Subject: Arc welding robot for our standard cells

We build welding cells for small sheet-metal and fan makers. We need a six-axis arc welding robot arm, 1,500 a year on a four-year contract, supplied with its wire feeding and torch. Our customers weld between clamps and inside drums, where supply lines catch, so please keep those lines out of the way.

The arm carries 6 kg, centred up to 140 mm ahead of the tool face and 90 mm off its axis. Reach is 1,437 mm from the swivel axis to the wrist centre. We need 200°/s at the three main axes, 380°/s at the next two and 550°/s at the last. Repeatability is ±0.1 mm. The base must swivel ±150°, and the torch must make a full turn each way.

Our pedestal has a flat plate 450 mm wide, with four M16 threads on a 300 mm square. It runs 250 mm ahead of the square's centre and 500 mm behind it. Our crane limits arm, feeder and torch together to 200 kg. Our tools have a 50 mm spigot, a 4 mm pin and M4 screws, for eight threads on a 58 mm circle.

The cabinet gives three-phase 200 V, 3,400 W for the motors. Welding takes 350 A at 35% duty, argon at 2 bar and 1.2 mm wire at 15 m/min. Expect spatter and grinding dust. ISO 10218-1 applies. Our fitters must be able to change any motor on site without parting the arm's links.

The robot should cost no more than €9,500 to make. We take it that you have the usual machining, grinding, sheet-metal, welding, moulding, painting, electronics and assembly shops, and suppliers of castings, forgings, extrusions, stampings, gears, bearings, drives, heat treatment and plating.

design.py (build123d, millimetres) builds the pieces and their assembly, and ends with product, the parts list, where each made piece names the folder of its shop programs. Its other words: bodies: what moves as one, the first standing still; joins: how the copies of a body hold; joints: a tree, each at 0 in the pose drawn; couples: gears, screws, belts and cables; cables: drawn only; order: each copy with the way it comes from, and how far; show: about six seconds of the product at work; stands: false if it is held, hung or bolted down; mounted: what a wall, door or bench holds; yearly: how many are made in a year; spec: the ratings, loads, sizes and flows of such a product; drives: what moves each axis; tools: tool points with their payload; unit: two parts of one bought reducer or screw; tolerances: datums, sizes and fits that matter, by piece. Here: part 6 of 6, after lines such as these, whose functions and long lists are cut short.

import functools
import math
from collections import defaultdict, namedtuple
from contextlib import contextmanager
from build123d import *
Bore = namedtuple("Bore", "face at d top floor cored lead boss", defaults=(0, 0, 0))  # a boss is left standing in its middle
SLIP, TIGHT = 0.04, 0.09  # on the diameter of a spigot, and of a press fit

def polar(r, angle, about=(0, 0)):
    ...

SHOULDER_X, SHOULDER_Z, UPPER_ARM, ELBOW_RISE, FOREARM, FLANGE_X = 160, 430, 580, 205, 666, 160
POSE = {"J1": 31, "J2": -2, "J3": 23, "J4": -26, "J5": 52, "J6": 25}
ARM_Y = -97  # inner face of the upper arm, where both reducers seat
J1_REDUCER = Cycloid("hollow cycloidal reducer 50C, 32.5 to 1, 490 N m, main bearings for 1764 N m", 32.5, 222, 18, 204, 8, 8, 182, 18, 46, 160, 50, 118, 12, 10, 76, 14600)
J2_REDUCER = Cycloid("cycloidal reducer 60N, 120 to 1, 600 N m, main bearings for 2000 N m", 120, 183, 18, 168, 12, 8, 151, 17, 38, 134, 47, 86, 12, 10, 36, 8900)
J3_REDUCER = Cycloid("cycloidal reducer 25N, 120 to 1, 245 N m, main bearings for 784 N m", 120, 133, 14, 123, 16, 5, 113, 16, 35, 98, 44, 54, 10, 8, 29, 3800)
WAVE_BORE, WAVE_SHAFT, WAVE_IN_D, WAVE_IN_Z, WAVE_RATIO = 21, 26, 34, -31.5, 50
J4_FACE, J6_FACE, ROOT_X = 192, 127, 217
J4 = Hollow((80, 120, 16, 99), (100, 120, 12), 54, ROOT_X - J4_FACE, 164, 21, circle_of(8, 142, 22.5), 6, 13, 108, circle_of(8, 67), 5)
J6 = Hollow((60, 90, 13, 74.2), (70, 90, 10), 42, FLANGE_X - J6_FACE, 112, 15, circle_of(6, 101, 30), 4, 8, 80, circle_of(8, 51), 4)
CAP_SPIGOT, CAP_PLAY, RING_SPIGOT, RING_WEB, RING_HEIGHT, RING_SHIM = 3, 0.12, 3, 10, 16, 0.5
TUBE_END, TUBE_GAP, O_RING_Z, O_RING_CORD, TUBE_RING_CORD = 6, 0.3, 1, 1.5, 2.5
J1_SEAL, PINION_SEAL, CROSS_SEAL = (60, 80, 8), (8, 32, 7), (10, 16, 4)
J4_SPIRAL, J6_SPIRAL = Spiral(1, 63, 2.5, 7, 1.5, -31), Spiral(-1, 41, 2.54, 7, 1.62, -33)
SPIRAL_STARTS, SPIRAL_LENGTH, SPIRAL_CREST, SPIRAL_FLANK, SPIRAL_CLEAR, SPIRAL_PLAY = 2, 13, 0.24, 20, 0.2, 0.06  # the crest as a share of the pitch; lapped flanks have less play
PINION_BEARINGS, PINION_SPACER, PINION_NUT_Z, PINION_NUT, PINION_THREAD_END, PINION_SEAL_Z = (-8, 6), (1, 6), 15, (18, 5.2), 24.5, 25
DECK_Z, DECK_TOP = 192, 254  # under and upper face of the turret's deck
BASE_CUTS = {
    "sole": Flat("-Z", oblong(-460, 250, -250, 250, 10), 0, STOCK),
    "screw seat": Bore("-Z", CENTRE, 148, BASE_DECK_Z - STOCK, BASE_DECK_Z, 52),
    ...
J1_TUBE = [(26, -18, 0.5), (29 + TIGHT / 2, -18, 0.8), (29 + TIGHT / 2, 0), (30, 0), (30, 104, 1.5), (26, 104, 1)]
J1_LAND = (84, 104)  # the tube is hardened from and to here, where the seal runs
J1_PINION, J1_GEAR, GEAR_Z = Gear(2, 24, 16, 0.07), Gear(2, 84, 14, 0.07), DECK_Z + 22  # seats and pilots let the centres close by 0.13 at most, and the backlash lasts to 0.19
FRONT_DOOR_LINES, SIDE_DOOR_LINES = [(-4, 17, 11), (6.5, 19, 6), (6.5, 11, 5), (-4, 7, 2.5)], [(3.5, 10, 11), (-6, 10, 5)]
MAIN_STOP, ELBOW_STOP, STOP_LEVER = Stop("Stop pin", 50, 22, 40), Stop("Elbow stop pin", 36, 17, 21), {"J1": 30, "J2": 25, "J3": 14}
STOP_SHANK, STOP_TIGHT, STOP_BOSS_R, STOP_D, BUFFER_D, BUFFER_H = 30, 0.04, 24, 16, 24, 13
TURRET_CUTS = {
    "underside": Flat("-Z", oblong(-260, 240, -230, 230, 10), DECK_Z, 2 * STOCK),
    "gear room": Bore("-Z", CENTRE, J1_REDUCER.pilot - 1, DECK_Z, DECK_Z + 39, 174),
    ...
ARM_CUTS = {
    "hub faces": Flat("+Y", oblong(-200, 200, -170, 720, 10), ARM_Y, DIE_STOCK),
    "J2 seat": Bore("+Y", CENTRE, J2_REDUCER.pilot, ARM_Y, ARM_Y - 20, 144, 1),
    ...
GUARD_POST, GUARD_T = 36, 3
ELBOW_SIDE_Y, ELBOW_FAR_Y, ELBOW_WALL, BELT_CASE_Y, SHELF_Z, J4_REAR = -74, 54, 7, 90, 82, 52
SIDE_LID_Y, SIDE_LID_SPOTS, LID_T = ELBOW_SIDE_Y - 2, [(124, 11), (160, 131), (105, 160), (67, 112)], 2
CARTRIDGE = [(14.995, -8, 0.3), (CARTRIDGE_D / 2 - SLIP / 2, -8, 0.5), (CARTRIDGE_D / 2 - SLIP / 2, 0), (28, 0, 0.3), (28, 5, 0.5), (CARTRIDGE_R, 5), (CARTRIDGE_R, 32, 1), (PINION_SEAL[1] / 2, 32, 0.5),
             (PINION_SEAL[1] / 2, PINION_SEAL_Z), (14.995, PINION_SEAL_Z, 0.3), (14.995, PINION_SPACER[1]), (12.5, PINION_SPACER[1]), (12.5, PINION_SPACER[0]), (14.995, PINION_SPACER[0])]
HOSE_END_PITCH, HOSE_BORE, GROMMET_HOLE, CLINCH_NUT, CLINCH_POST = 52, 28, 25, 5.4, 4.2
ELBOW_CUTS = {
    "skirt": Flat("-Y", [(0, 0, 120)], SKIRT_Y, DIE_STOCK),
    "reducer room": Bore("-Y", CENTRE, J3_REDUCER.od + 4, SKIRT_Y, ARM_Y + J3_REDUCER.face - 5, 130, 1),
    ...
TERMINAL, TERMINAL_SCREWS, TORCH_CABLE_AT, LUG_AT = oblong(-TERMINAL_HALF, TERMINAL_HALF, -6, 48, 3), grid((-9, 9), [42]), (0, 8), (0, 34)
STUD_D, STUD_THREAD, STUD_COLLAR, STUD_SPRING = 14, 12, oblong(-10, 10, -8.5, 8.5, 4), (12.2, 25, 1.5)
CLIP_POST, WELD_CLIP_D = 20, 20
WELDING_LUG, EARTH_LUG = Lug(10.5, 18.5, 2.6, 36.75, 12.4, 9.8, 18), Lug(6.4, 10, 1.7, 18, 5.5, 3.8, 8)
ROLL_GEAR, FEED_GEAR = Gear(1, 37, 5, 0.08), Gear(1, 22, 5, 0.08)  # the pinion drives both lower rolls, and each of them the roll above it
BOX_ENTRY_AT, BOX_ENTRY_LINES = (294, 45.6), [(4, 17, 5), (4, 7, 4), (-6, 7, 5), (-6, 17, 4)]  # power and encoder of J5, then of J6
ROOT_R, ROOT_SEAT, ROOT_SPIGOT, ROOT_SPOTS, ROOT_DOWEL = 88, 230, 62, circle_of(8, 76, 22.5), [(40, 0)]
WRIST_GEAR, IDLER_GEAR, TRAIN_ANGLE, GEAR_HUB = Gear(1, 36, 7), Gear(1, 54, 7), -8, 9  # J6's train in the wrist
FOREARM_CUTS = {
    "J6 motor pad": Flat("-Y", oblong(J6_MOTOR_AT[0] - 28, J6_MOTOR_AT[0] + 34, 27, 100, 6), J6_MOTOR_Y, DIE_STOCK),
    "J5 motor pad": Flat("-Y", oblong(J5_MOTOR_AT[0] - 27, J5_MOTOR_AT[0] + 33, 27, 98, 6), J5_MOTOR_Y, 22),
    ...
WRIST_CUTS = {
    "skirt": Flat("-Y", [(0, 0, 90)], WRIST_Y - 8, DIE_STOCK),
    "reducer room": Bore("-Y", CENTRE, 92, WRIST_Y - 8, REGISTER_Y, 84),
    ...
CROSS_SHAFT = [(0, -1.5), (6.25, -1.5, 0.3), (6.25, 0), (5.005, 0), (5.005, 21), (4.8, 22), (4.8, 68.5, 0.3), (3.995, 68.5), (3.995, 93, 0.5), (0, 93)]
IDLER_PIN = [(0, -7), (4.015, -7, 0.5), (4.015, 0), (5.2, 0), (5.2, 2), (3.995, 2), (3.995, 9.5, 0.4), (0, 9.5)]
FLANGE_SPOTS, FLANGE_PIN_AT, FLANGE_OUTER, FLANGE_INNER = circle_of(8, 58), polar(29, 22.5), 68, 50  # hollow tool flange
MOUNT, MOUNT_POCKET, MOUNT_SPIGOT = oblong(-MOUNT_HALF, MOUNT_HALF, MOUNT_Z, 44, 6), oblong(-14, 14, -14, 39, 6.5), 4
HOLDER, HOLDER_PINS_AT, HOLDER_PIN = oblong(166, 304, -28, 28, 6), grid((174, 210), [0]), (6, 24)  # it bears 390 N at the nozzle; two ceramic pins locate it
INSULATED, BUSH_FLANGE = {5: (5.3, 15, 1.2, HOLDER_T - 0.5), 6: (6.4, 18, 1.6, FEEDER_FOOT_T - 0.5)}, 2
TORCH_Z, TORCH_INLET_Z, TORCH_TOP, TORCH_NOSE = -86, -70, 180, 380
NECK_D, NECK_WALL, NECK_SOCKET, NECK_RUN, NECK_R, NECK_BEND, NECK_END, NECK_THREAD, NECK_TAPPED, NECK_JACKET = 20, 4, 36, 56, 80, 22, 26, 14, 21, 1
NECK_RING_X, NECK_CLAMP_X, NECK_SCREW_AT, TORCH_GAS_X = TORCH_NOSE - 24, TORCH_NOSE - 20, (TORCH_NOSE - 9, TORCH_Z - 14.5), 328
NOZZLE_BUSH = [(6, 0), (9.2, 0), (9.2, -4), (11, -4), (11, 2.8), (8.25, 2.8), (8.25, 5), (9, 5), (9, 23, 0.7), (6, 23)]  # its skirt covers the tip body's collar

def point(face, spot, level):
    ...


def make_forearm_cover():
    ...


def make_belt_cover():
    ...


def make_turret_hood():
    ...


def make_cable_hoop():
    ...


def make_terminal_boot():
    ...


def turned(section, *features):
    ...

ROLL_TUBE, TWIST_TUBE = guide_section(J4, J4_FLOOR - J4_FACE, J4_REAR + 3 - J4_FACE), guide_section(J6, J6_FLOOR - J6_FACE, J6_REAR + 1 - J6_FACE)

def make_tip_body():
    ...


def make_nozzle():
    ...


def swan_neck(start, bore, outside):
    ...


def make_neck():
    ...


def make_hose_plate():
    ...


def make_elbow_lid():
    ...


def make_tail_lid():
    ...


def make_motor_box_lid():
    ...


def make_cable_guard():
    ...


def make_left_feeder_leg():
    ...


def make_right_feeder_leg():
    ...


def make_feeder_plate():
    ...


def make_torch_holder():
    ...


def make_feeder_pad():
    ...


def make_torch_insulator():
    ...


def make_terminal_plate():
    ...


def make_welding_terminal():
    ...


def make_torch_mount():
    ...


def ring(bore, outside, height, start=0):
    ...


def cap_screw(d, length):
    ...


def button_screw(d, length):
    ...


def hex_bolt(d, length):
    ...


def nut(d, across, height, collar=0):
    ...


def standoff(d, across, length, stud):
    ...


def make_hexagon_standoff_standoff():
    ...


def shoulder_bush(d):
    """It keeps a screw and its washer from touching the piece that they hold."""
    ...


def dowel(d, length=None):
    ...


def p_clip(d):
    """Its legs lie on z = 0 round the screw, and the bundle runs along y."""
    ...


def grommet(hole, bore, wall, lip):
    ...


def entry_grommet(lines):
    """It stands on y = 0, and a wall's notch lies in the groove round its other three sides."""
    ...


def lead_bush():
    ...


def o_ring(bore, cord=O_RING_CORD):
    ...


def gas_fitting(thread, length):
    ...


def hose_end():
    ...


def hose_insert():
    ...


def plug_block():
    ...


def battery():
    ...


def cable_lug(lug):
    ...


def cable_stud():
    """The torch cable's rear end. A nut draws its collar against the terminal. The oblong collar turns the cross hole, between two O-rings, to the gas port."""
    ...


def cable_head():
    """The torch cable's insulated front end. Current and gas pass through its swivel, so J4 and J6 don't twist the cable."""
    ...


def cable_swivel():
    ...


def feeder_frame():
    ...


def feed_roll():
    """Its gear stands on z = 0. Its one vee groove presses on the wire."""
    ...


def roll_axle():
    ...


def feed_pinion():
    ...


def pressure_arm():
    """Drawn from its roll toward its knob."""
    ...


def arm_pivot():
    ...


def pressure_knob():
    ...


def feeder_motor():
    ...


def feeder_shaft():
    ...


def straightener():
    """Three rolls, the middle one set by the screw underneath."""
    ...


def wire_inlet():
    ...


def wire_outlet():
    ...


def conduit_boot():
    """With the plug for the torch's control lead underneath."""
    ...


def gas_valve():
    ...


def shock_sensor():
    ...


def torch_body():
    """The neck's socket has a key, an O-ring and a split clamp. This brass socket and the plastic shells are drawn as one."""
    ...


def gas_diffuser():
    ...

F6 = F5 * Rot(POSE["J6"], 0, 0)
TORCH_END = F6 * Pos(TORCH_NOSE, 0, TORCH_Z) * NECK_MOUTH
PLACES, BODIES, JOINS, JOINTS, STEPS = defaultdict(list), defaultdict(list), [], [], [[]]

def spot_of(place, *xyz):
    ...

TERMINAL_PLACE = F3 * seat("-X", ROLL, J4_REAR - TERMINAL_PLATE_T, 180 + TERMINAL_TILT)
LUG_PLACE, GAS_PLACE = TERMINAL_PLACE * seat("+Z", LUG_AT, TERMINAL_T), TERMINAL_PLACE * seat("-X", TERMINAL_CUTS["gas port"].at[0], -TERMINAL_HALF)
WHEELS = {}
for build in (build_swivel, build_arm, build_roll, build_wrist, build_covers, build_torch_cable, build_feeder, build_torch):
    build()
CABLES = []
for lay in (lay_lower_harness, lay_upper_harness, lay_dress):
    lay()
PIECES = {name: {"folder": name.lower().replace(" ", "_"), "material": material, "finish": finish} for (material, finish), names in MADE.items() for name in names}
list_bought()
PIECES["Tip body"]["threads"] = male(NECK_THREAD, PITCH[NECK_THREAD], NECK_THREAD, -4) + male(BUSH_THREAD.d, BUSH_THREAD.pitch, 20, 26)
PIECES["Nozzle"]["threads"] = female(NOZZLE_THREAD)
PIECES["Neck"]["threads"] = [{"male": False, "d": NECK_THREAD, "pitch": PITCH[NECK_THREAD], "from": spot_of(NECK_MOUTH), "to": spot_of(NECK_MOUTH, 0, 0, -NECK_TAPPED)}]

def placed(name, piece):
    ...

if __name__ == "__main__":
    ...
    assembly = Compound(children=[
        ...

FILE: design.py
        *placed("Button screw M3x6", button_screw(3, 6)),  # Button screw M3x6
        *placed("Plug block", plug_block()),  # Plug block
        *placed("Button screw M4x12, thread lock", button_screw(4, 12)),  # Button screw M4x12, thread lock
        *placed("Encoder battery", battery()),  # Encoder battery
        *placed("Lead post", standoff(5, 8, CLIP_POST, 8)),  # Lead post
        *placed("Cable clip 12", p_clip(12)),  # Cable clip 12
        *placed("Front hood grommet", entry_grommet(FRONT_DOOR_LINES)),  # Front hood grommet
        *placed("Side hood grommet", entry_grommet(SIDE_DOOR_LINES)),  # Side hood grommet
        *placed("Turret hood", make_turret_hood()),  # Turret hood
        *placed("Button screw M4x10", button_screw(4, 10)),  # Button screw M4x10
        *placed("Hose plate", make_hose_plate()),  # Hose plate
        *placed("Clinch nut", turned([(2, -0.9), (2.7, -0.9), (2.7, 0), (3.95, 0), (3.95, 2), (2, 2)])),  # Clinch nut
        *placed("Hose end", hose_end()),  # Hose end
        *placed("Hose grommet", hose_insert()),  # Hose grommet
        *placed("Welding cable grommet", grommet(GROMMET_HOLE, 19, LID_T, 3)),  # Welding cable grommet
        *placed("Elbow lid", make_elbow_lid()),  # Elbow lid
        *placed("Clinch standoff", ring(3, 4.2, 10)),  # Clinch standoff
        *placed("Motor lead grommet", grommet(22, 17, ELBOW_WALL, 1)),  # Motor lead grommet
        *placed("Tail lid", make_tail_lid()),  # Tail lid
        *placed("Lead bush", lead_bush()),  # Lead bush
        *placed("Motor box grommet", entry_grommet(BOX_ENTRY_LINES)),  # Motor box grommet
        *placed("Motor box lid", make_motor_box_lid()),  # Motor box lid
        *placed("Belt cover", make_belt_cover()),  # Belt cover
        *placed("Forearm cover", make_forearm_cover()),  # Forearm cover
        *placed("Cable hoop", make_cable_hoop()),  # Cable hoop
        *placed("Guard post", standoff(5, 10, GUARD_POST, 8)),  # Guard post
        *placed("Cable guard", make_cable_guard()),  # Cable guard
        *placed("Cable clip 16", p_clip(16)),  # Cable clip 16
        *placed("Cable clip 32", p_clip(32)),  # Cable clip 32
        *placed("Button screw M5x16", button_screw(5, 16)),  # Button screw M5x16
        *placed("Lock nut M5", nut(5, 8, 4.7, 1.5)),  # Lock nut M5
        *placed("Cap screw M5x10", cap_screw(5, 10)),  # Cap screw M5x10
        *placed("Welding terminal", make_welding_terminal()),  # Welding terminal
        *placed("Torch cable stud", cable_stud()),  # Torch cable stud
        *placed("O-ring 13.5", o_ring(13.5)),  # O-ring 13.5
        *placed("O-ring 11.5", o_ring(11.5)),  # O-ring 11.5
        *placed("Disc spring", ring(*STUD_SPRING)),  # Disc spring
        *placed("Thin nut M12", nut(12, 18, 6)),  # Thin nut M12
        *placed("Clip post", make_hexagon_standoff_standoff()),  # Clip post
        *placed("Button screw M5x10", button_screw(5, 10)),  # Button screw M5x10
        *placed("Terminal boot", make_terminal_boot()),  # Terminal boot
        *placed("Terminal plate", make_terminal_plate()),  # Terminal plate
        *placed("Gas fitting", gas_fitting(8, 6)),  # Gas fitting
        *placed("Cable clip 20", p_clip(WELD_CLIP_D)),  # Cable clip 20
        *placed("Cap screw M5x16", cap_screw(5, 16)),  # Cap screw M5x16
        *placed("Welding lug", cable_lug(WELDING_LUG)),  # Welding lug
        *placed("Washer M10", ring(10.5, 20, 2)),  # Washer M10
        *placed("Conical washer", ring(10.5, 23, 2.5)),  # Conical washer
        *placed("Hexagon bolt M10x20", hex_bolt(10, 20)),  # Hexagon bolt M10x20
        *placed("Left feeder leg", make_left_feeder_leg()),  # Left feeder leg
        *placed("Right feeder leg", make_right_feeder_leg()),  # Right feeder leg
        *placed("Cap screw M6x12, thread lock", cap_screw(6, 12)),  # Cap screw M6x12, thread lock
        *placed("Feeder plate", make_feeder_plate()),  # Feeder plate
        *placed("Cap screw M6x20", cap_screw(6, 20)),  # Cap screw M6x20
        *placed("Feeder pad", make_feeder_pad()),  # Feeder pad
        *placed("Feeder frame", feeder_frame()),  # Feeder frame
        *placed("Feeder motor", feeder_motor()),  # Feeder motor
        *placed("Feeder shaft", feeder_shaft()),  # Feeder shaft
        *placed("Feed pinion", feed_pinion()),  # Feed pinion
        *placed("Large washer M4", ring(4.3, 12, 1)),  # Large washer M4
        *placed("Feed roll", feed_roll()),  # Feed roll
        *placed("Roll axle", roll_axle()),  # Roll axle
        *placed("Rear pressure arm", mirror(pressure_arm(), Plane.YZ)),  # Rear pressure arm
        *placed("Front pressure arm", pressure_arm()),  # Front pressure arm
        *placed("Shoulder screw, thread lock", arm_pivot()),  # Shoulder screw, thread lock
        *placed("Pressure knob", pressure_knob()),  # Pressure knob
        *placed("Wire straightener", straightener()),  # Wire straightener
        *placed("Wire inlet", wire_inlet()),  # Wire inlet
        *placed("Wire outlet", wire_outlet()),  # Wire outlet
        *placed("Conduit boot", conduit_boot()),  # Conduit boot
        *placed("Insulating bush M6", shoulder_bush(6)),  # Insulating bush M6
        *placed("Large washer M6", ring(*INSULATED[6][:3])),  # Large washer M6
        *placed("Cap screw M6x25, thread lock", cap_screw(6, 25)),  # Cap screw M6x25, thread lock
        *placed("Gas valve", gas_valve()),  # Gas valve
        *placed("Dowel pin", dowel(4)),  # Dowel pin
        *placed("Torch mount", make_torch_mount()),  # Torch mount
        *placed("Cap screw M4x25", cap_screw(4, 25)),  # Cap screw M4x25

        *placed("Torch cable head", cable_head()),  # Torch cable head
        *placed("Torch cable swivel", cable_swivel()),  # Torch cable swivel
        *placed("Washer M8", ring(8.4, 16, 1.6)),  # Washer M8
        *placed("Button screw M8x30", button_screw(8, 30)),  # Button screw M8x30
        *placed("Torch insulator", make_torch_insulator()),  # Torch insulator
        *placed("Torch holder", make_torch_holder()),  # Torch holder
        *placed("Ceramic pin", dowel(*HOLDER_PIN)),  # Ceramic pin
        *placed("Insulating bush M5", shoulder_bush(5)),  # Insulating bush M5
        *placed("Large washer M5", ring(*INSULATED[5][:3])),  # Large washer M5
        *placed("Cap screw M5x25, thread lock", cap_screw(5, 25)),  # Cap screw M5x25, thread lock
        *placed("Shock sensor", shock_sensor()),  # Shock sensor
        *placed("Torch body", torch_body()),  # Torch body
        *placed("Neck", make_neck()),  # Neck
        *placed("Neck sleeve", swan_neck(0, NECK_D, NECK_D + 2 * NECK_JACKET)),  # Neck sleeve
        *placed("O-ring 19.5", o_ring(19.5)),  # O-ring 19.5
        *placed("Tip body", make_tip_body()),  # Tip body
        *placed("Nozzle bush", turned(NOZZLE_BUSH)),  # Nozzle bush
        *placed("Gas diffuser", gas_diffuser()),  # Gas diffuser
        *placed("Contact tip", turned([(0.7, -6), (3, -6, 0.5), (3, 0), (4, 0), (4, 18), (2.5, 25), (0.7, 25)])),  # Contact tip
        *placed("Nozzle", make_nozzle()),  # Nozzle
    ])


def drive(axis, motor, copy, rated, peak, speed):
    return {"joint": axis, "by": [f"{motor} stator-{copy}", f"{motor} rotor-{copy}"], "rated": rated, "peak": peak, "speed": speed, "brake": True}


def seats_held(features, datum, *names, close=(), zone=0.04):
    """H7 and a position on these seats of a casting, taken from one of its flats. Those that set gears or dowels are held closer."""
    middle = lambda f: (f.top + f.floor) / 2 if isinstance(f, Bore) else f.top + (f.depth if f.face[0] == "-" else -f.depth) / 2
    held = [{"at": list(point(f.face, polar(f.d / 2, 45, spot), middle(f))), "size": "H7", "position": (zone if f.d < 150 else 0.06) if name in close else 0.1, "ra": 1.6}
            for name in dict.fromkeys(names + close) for f in [features[name]] for spot in f.at]
    return {"general": "ISO 2768-mK", "datums": [datum, held[0]["at"]], "features": held}


def rounds_held(*rounds):
    """Turned faces that fit or run: (radius, z, band), and the roughness where it isn't 0.8."""
    return {"general": "ISO 2768-mK", "features": [{"at": [*polar(r, 200), z], "size": band, "ra": ra[0] if ra else 0.8} for r, z, band, *ra in rounds]}


def seal_land(seal, z):
    """Under a lip, as DIN 3760 asks: hardened and plunge ground."""
    return seal[0] / 2, z, "h11", 0.4


def seal_bore(seal, z):
    return seal[1] / 2, z, "H8", 1.6


def shaft_held(joint, *more):
    return rounds_held((joint.bearing[0] / 2 - 0.005, -CAP_SPIGOT - 4, "js6"), (joint.bore / 2, O_RING_Z, "H9"), seal_land(joint.seal, joint.cap_h - joint.seal[2] / 2), *more)


def tube_held(section):
    return rounds_held((section[2][0], section[2][1] - 2, "js7"), (section[7][0], O_RING_Z, "h9"))


def cap_held(joint):
    return rounds_held(((joint.bearing[1] - CAP_PLAY) / 2, -1, "h7", 1.6), seal_bore(joint.seal, joint.cap_h - joint.seal[2] / 2))


SEAM = [(-5, -7, 5.5, 7.5, -3, 7), (-9.5, -11.5, 9.5, 12, -5.5, 10), (-13.5, -12, 10, 14, -6.5, 8.5), (-15, -9, 7.5, 13, -6.5, 3.5),
        (-15, -4, 3, 10.5, -6, -2.5), (-13, 1.5, -2, 5.5, -5, -8.5), (-9, 6.5, -5.5, -1, -3, -14.5), (-4, 9.5, -7.5, -7.5, -1.5, -18),
        (0.5, 10.5, -7.5, -12, 0.5, -19), (3, 9.5, -6, -12.5, 2, -16), (3, 6, -4, -7.5, 2, -9), (0, 0, 0, 0, 0, 0)]
LIFTED, PARKED = (0, -8, -6, 8, 14, -10), (70, -22, -4, 26, -108, -60)

product = {
    "name": "Six-axis arc welding robot",
    "yearly": 1500,
    "pieces": PIECES,
    "bodies": dict(BODIES),
    # Flat joints of the grease rooms (reducers, motors, cartridges, wrist lid) and the screws through them are closed with liquid gasket, which isn't listed
    "joins": JOINS,
    # J4 and J6 have the bare arm's ranges; a cell narrows them to what its outside wire conduit allows.
    "joints": JOINTS,  # the ranges are those of the controller, which also keeps torch and forearm off the base; buffers stop J1, J2 and J3 one to two degrees beyond them, but J3 some 21 beyond its -160
    "couples": [
        {"follows": "J1 gear", "drive": "J1", "ratio": -J1_REDUCER.ratio, "between": ["J1 reducer input-1", "J1 reducer carrier-1"], "unit": True},
        {"follows": "J1 rotor", "drive": "J1 gear", "ratio": -J1_GEAR.teeth / J1_PINION.teeth, "between": ["Swivel pinion-1", "Centre gear-1"]},
        {"follows": "J2 rotor", "drive": "J2", "ratio": -J2_REDUCER.ratio, "between": ["J2 reducer input-1", "J2 reducer case-1"], "unit": True},
        {"follows": "J3 rotor", "drive": "J3", "ratio": J3_REDUCER.ratio, "between": ["J3 reducer input-1", "J3 reducer carrier-1"], "unit": True},
        {"follows": "J4 pinion", "drive": "J4", "ratio": -J4_SPIRAL.teeth / SPIRAL_STARTS, "between": ["Roll pinion-1", "Roll ring gear-1"], "unit": True},
        {"follows": "J4 rotor", "drive": "J4 pinion", "between": WHEELS["J4"], "belt": "J4 belt-1"},
        {"follows": "J5 input", "drive": "J5", "ratio": WAVE_RATIO, "between": ["Strain wave input-1", "Strain wave output-1"], "unit": True},
        {"follows": "J5 rotor", "drive": "J5 input", "between": WHEELS["J5"], "belt": "J5 belt-1"},
        {"follows": "J6 pinion", "drive": "J6", "ratio": -J6_SPIRAL.teeth / SPIRAL_STARTS, "between": ["Twist pinion-1", "Twist ring gear-1"], "unit": True},
        {"follows": "idler", "drive": "J6 pinion", "ratio": -WRIST_GEAR.teeth / IDLER_GEAR.teeth, "between": ["Idler gear-1", "Wrist gear-1"]},
        {"follows": "cross shaft", "drive": "idler", "ratio": -IDLER_GEAR.teeth / WRIST_GEAR.teeth, "between": ["Wrist gear-2", "Idler gear-1"]},
        {"follows": "J6 rotor", "drive": "cross shaft", "between": WHEELS["J6"], "belt": "J6 belt-1"},
        *[{"follows": f"{end} feed roll", "drive": "wire feed", "ratio": -FEED_GEAR.teeth / ROLL_GEAR.teeth, "between": [WHEELS[f"{end} feed roll"], "Feed pinion-1"]} for end in ("rear", "front")],
        *[{"follows": f"{end} pressure roll", "drive": f"{end} feed roll", "ratio": -1, "between": [WHEELS[f"{end} pressure roll"], WHEELS[f"{end} feed roll"]]} for end in ("rear", "front")],
    ],
    # Rated: the motor's torque times the ratio, less the losses (20% in a cycloidal train); J5 is held to its reducer's rating.
    # J4: 0.48 x 84 x 0.68 in the mesh x 0.92 in belt, bearings and seals. J6: 0.32 x 54.7 x 0.70 x 0.88 with its spur gears, which is 10.8.
    # Peak: the amplifiers' limit, at most three times rated, and no more than reducer or belt bears.
    "drives": [drive("J1", "J1", 1, 430, 1220, 225), drive("J2", "J2", 1, 590, 1500, 225), drive("J3", "J3", 1, 228, 610, 225),
               drive("J4", "Wrist", 1, 25, 60, 425), drive("J5", "Wrist", 2, 25, 54, 425), drive("J6", "J6", 1, 9.5, 28, 629) | {"with": "J5"},
               {"joint": "wire feed", "by": ["Feeder motor-1", "Feeder shaft-1"], "rated": 2.2, "peak": 4, "speed": 1620, "brake": False}],  # 18 m of wire a minute, pushed with 200 N
    "tools": [{"on": "Tool flange-1", "at": spot_of(F6, FLANGE_X, 0, 0), "payload_kg": 6}],
    # Rails, all from the cabinet (left out), which fuses them, and whose stop button opens the drives' contactor and the brake supply:
    #   motor phases 200 V, an amplifier each, lasting a third of the peak; orange leads from the power socket:
    #     J1 20 A and J2 25 A peak: a lead each, 4 x 1.5 and 2 x 0.5 mm2, M23 plug
    #     J3 14 A, J4 and J5 4 A, J6 3 A peak: trunk of 4 x 1 and 21 x 0.5 mm2, plug block; J3 by 1 mm2 and an M17 plug, the others by 0.25 mm2 and M12 plugs
    #   brakes 24 V 3.5 A, a relay output each: two cores of each orange lead
    #   encoders 5 V 1 A, a serial input each: signal socket, two trunks, encoder boards, green leads, with their screens joined through each board
    #   encoder backup 3.3 V, 0.6 mA at most: the battery, one diode on the turret's board, and from its link socket a thin red lead to that of the elbow's board
    #   feeder motor 24 V 5 A, torch motor 24 V 3 A, gas valve 24 V 0.2 A: the welder's feed board, power socket, trunk, plug block, black leads
    #   their two encoders, and the shock sensor in the stop circuit: a green lead of ten cores from the signal socket to the feeder motor's terminals, then the torch's control lead
    #   welding current 350 A at 32 V, 35% duty: welding socket, 50 mm2 cable, brass terminal, torch cable, swivel, jumper, neck, contact tip; back through the work
    #   earth: the bolt on the connector panel, a 6 mm2 bond from there to the base, and a core of each orange lead
    "cables": CABLES,
    "order": STEPS[0],
    "show": [{"move": dict(zip(POSE, angles)) | {"wire feed": 180 * k}, "seconds": 0.28, "steady": True} for k, angles in enumerate(SEAM, 1)]
    + [{"move": dict(zip(POSE, angles)), "seconds": seconds} for angles, seconds in ((LIFTED, 0.5), (PARKED, 1.2), (LIFTED, 1.2), (SEAM[-1], 0.5))],
    "stands": False,
    "mounted": ["Base-1"],  # by four M16 anchors, which belong to the cell; the floor closes the base from below
    "tolerances": {
        "Base": seats_held(BASE_CUTS, [170, 0, 0], "carrier register", "tube seat", close=("dowel hole",)),
        "Turret": seats_held(TURRET_CUTS, [0, -104, DECK_Z], "seal seat", "carrier register", "J2 motor pilot", "stop seat", close=("reducer seat", "J1 motor pilot", "dowel hole")),
        "Upper arm": seats_held(ARM_CUTS, [94, ARM_Y, 0], "J2 seat", "J3 seat", "J2 stop seat", "J3 stop seat"),
        "Elbow housing": seats_held(ELBOW_CUTS, [J4_FACE, 72, ELBOW_RISE], "bearing seat", "tube seat", "carrier register", "J3 motor pilot", close=("bearing seat", "cartridge seat", "carrier register", "dowel holes"), zone=0.06),
        "Forearm": seats_held(FOREARM_CUTS, [ROOT_X, 46, 0], "root register", "reducer seat", close=("dowel hole",), zone=0.06),
        "Wrist body": seats_held(WRIST_CUTS, [J6_FACE, 51, 0], "bearing seat", "tube seat", "output register", "seal seat", close=("bearing seat", "shaft bearing seat", "pin seat", "cartridge seat", "dowel hole")),
        "Swivel tube": rounds_held((J1_TUBE[1][0], -9, "js6"), seal_land(J1_SEAL, sum(J1_LAND) / 2)),
        "Roll cap": cap_held(J4),
        "Twist cap": cap_held(J6),
        "Roll shaft": shaft_held(J4, ((ROOT_SPIGOT - SLIP) / 2, J4.nose + 2, "js7")),
        "Tool flange": shaft_held(J6, (FLANGE_INNER / 2, J6.nose - 2, "H7")),
        "Torch mount": {"general": "ISO 2768-mK", "features": [{"at": [FLANGE_X - MOUNT_SPIGOT / 2, *polar((FLANGE_INNER - SLIP) / 2, 200)], "size": "js8"}]},
        "Roll tube": tube_held(ROLL_TUBE),
        "Twist tube": tube_held(TWIST_TUBE),
        "Pinion cartridge": rounds_held(*[(CARTRIDGE[0][0], z + 4, "JS6") for z in PINION_BEARINGS], (CARTRIDGE[1][0], -4, "js6"), seal_bore(PINION_SEAL, PINION_SEAL_Z + 3)),
        "Cross shaft": rounds_held((CROSS_SHAFT[3][0], 12, "js6"), (CROSS_SHAFT[-2][0], 72, "js6")),
        "Idler pin": rounds_held((IDLER_PIN[1][0], -3, "js6"), (IDLER_PIN[-2][0], 4, "js6")),
        **{stop.name: rounds_held(((STOP_SHANK + STOP_TIGHT) / 2, -stop.depth / 2, "js6")) for stop in (MAIN_STOP, ELBOW_STOP)},
    },
    "spec": {
        "grams": 181000,  # 170 kg for the arm, and an estimate of 11 kg for feeder, stand and torch
        "volts": 200,
        "watts": 3400,  # the controller caps the motors' lasting draw at this; their ratings add up to 3450 at the shafts
        "mates": [["Base-1", "holes 300"], ["Tool flange-1", "PCD 58"]],
        "loads": [{"on": "Feeder plate-1", "newtons": 100, "way": [0, 0, -1]}],
        "flows": [{"of": "argon", "bar": 2, "in": spot_of(GAS_PLACE, 0, 0, 14), "out": spot_of(TERMINAL_PLACE, *TORCH_CABLE_AT, -28), "bore": 3},
                  {"of": "argon", "bar": 0.2, "in": spot_of(F6, TORCH_GAS_X, 0, TORCH_Z + 28), "out": spot_of(TORCH_END, 5, 0, 63), "bore": 1.5}],
    },
}
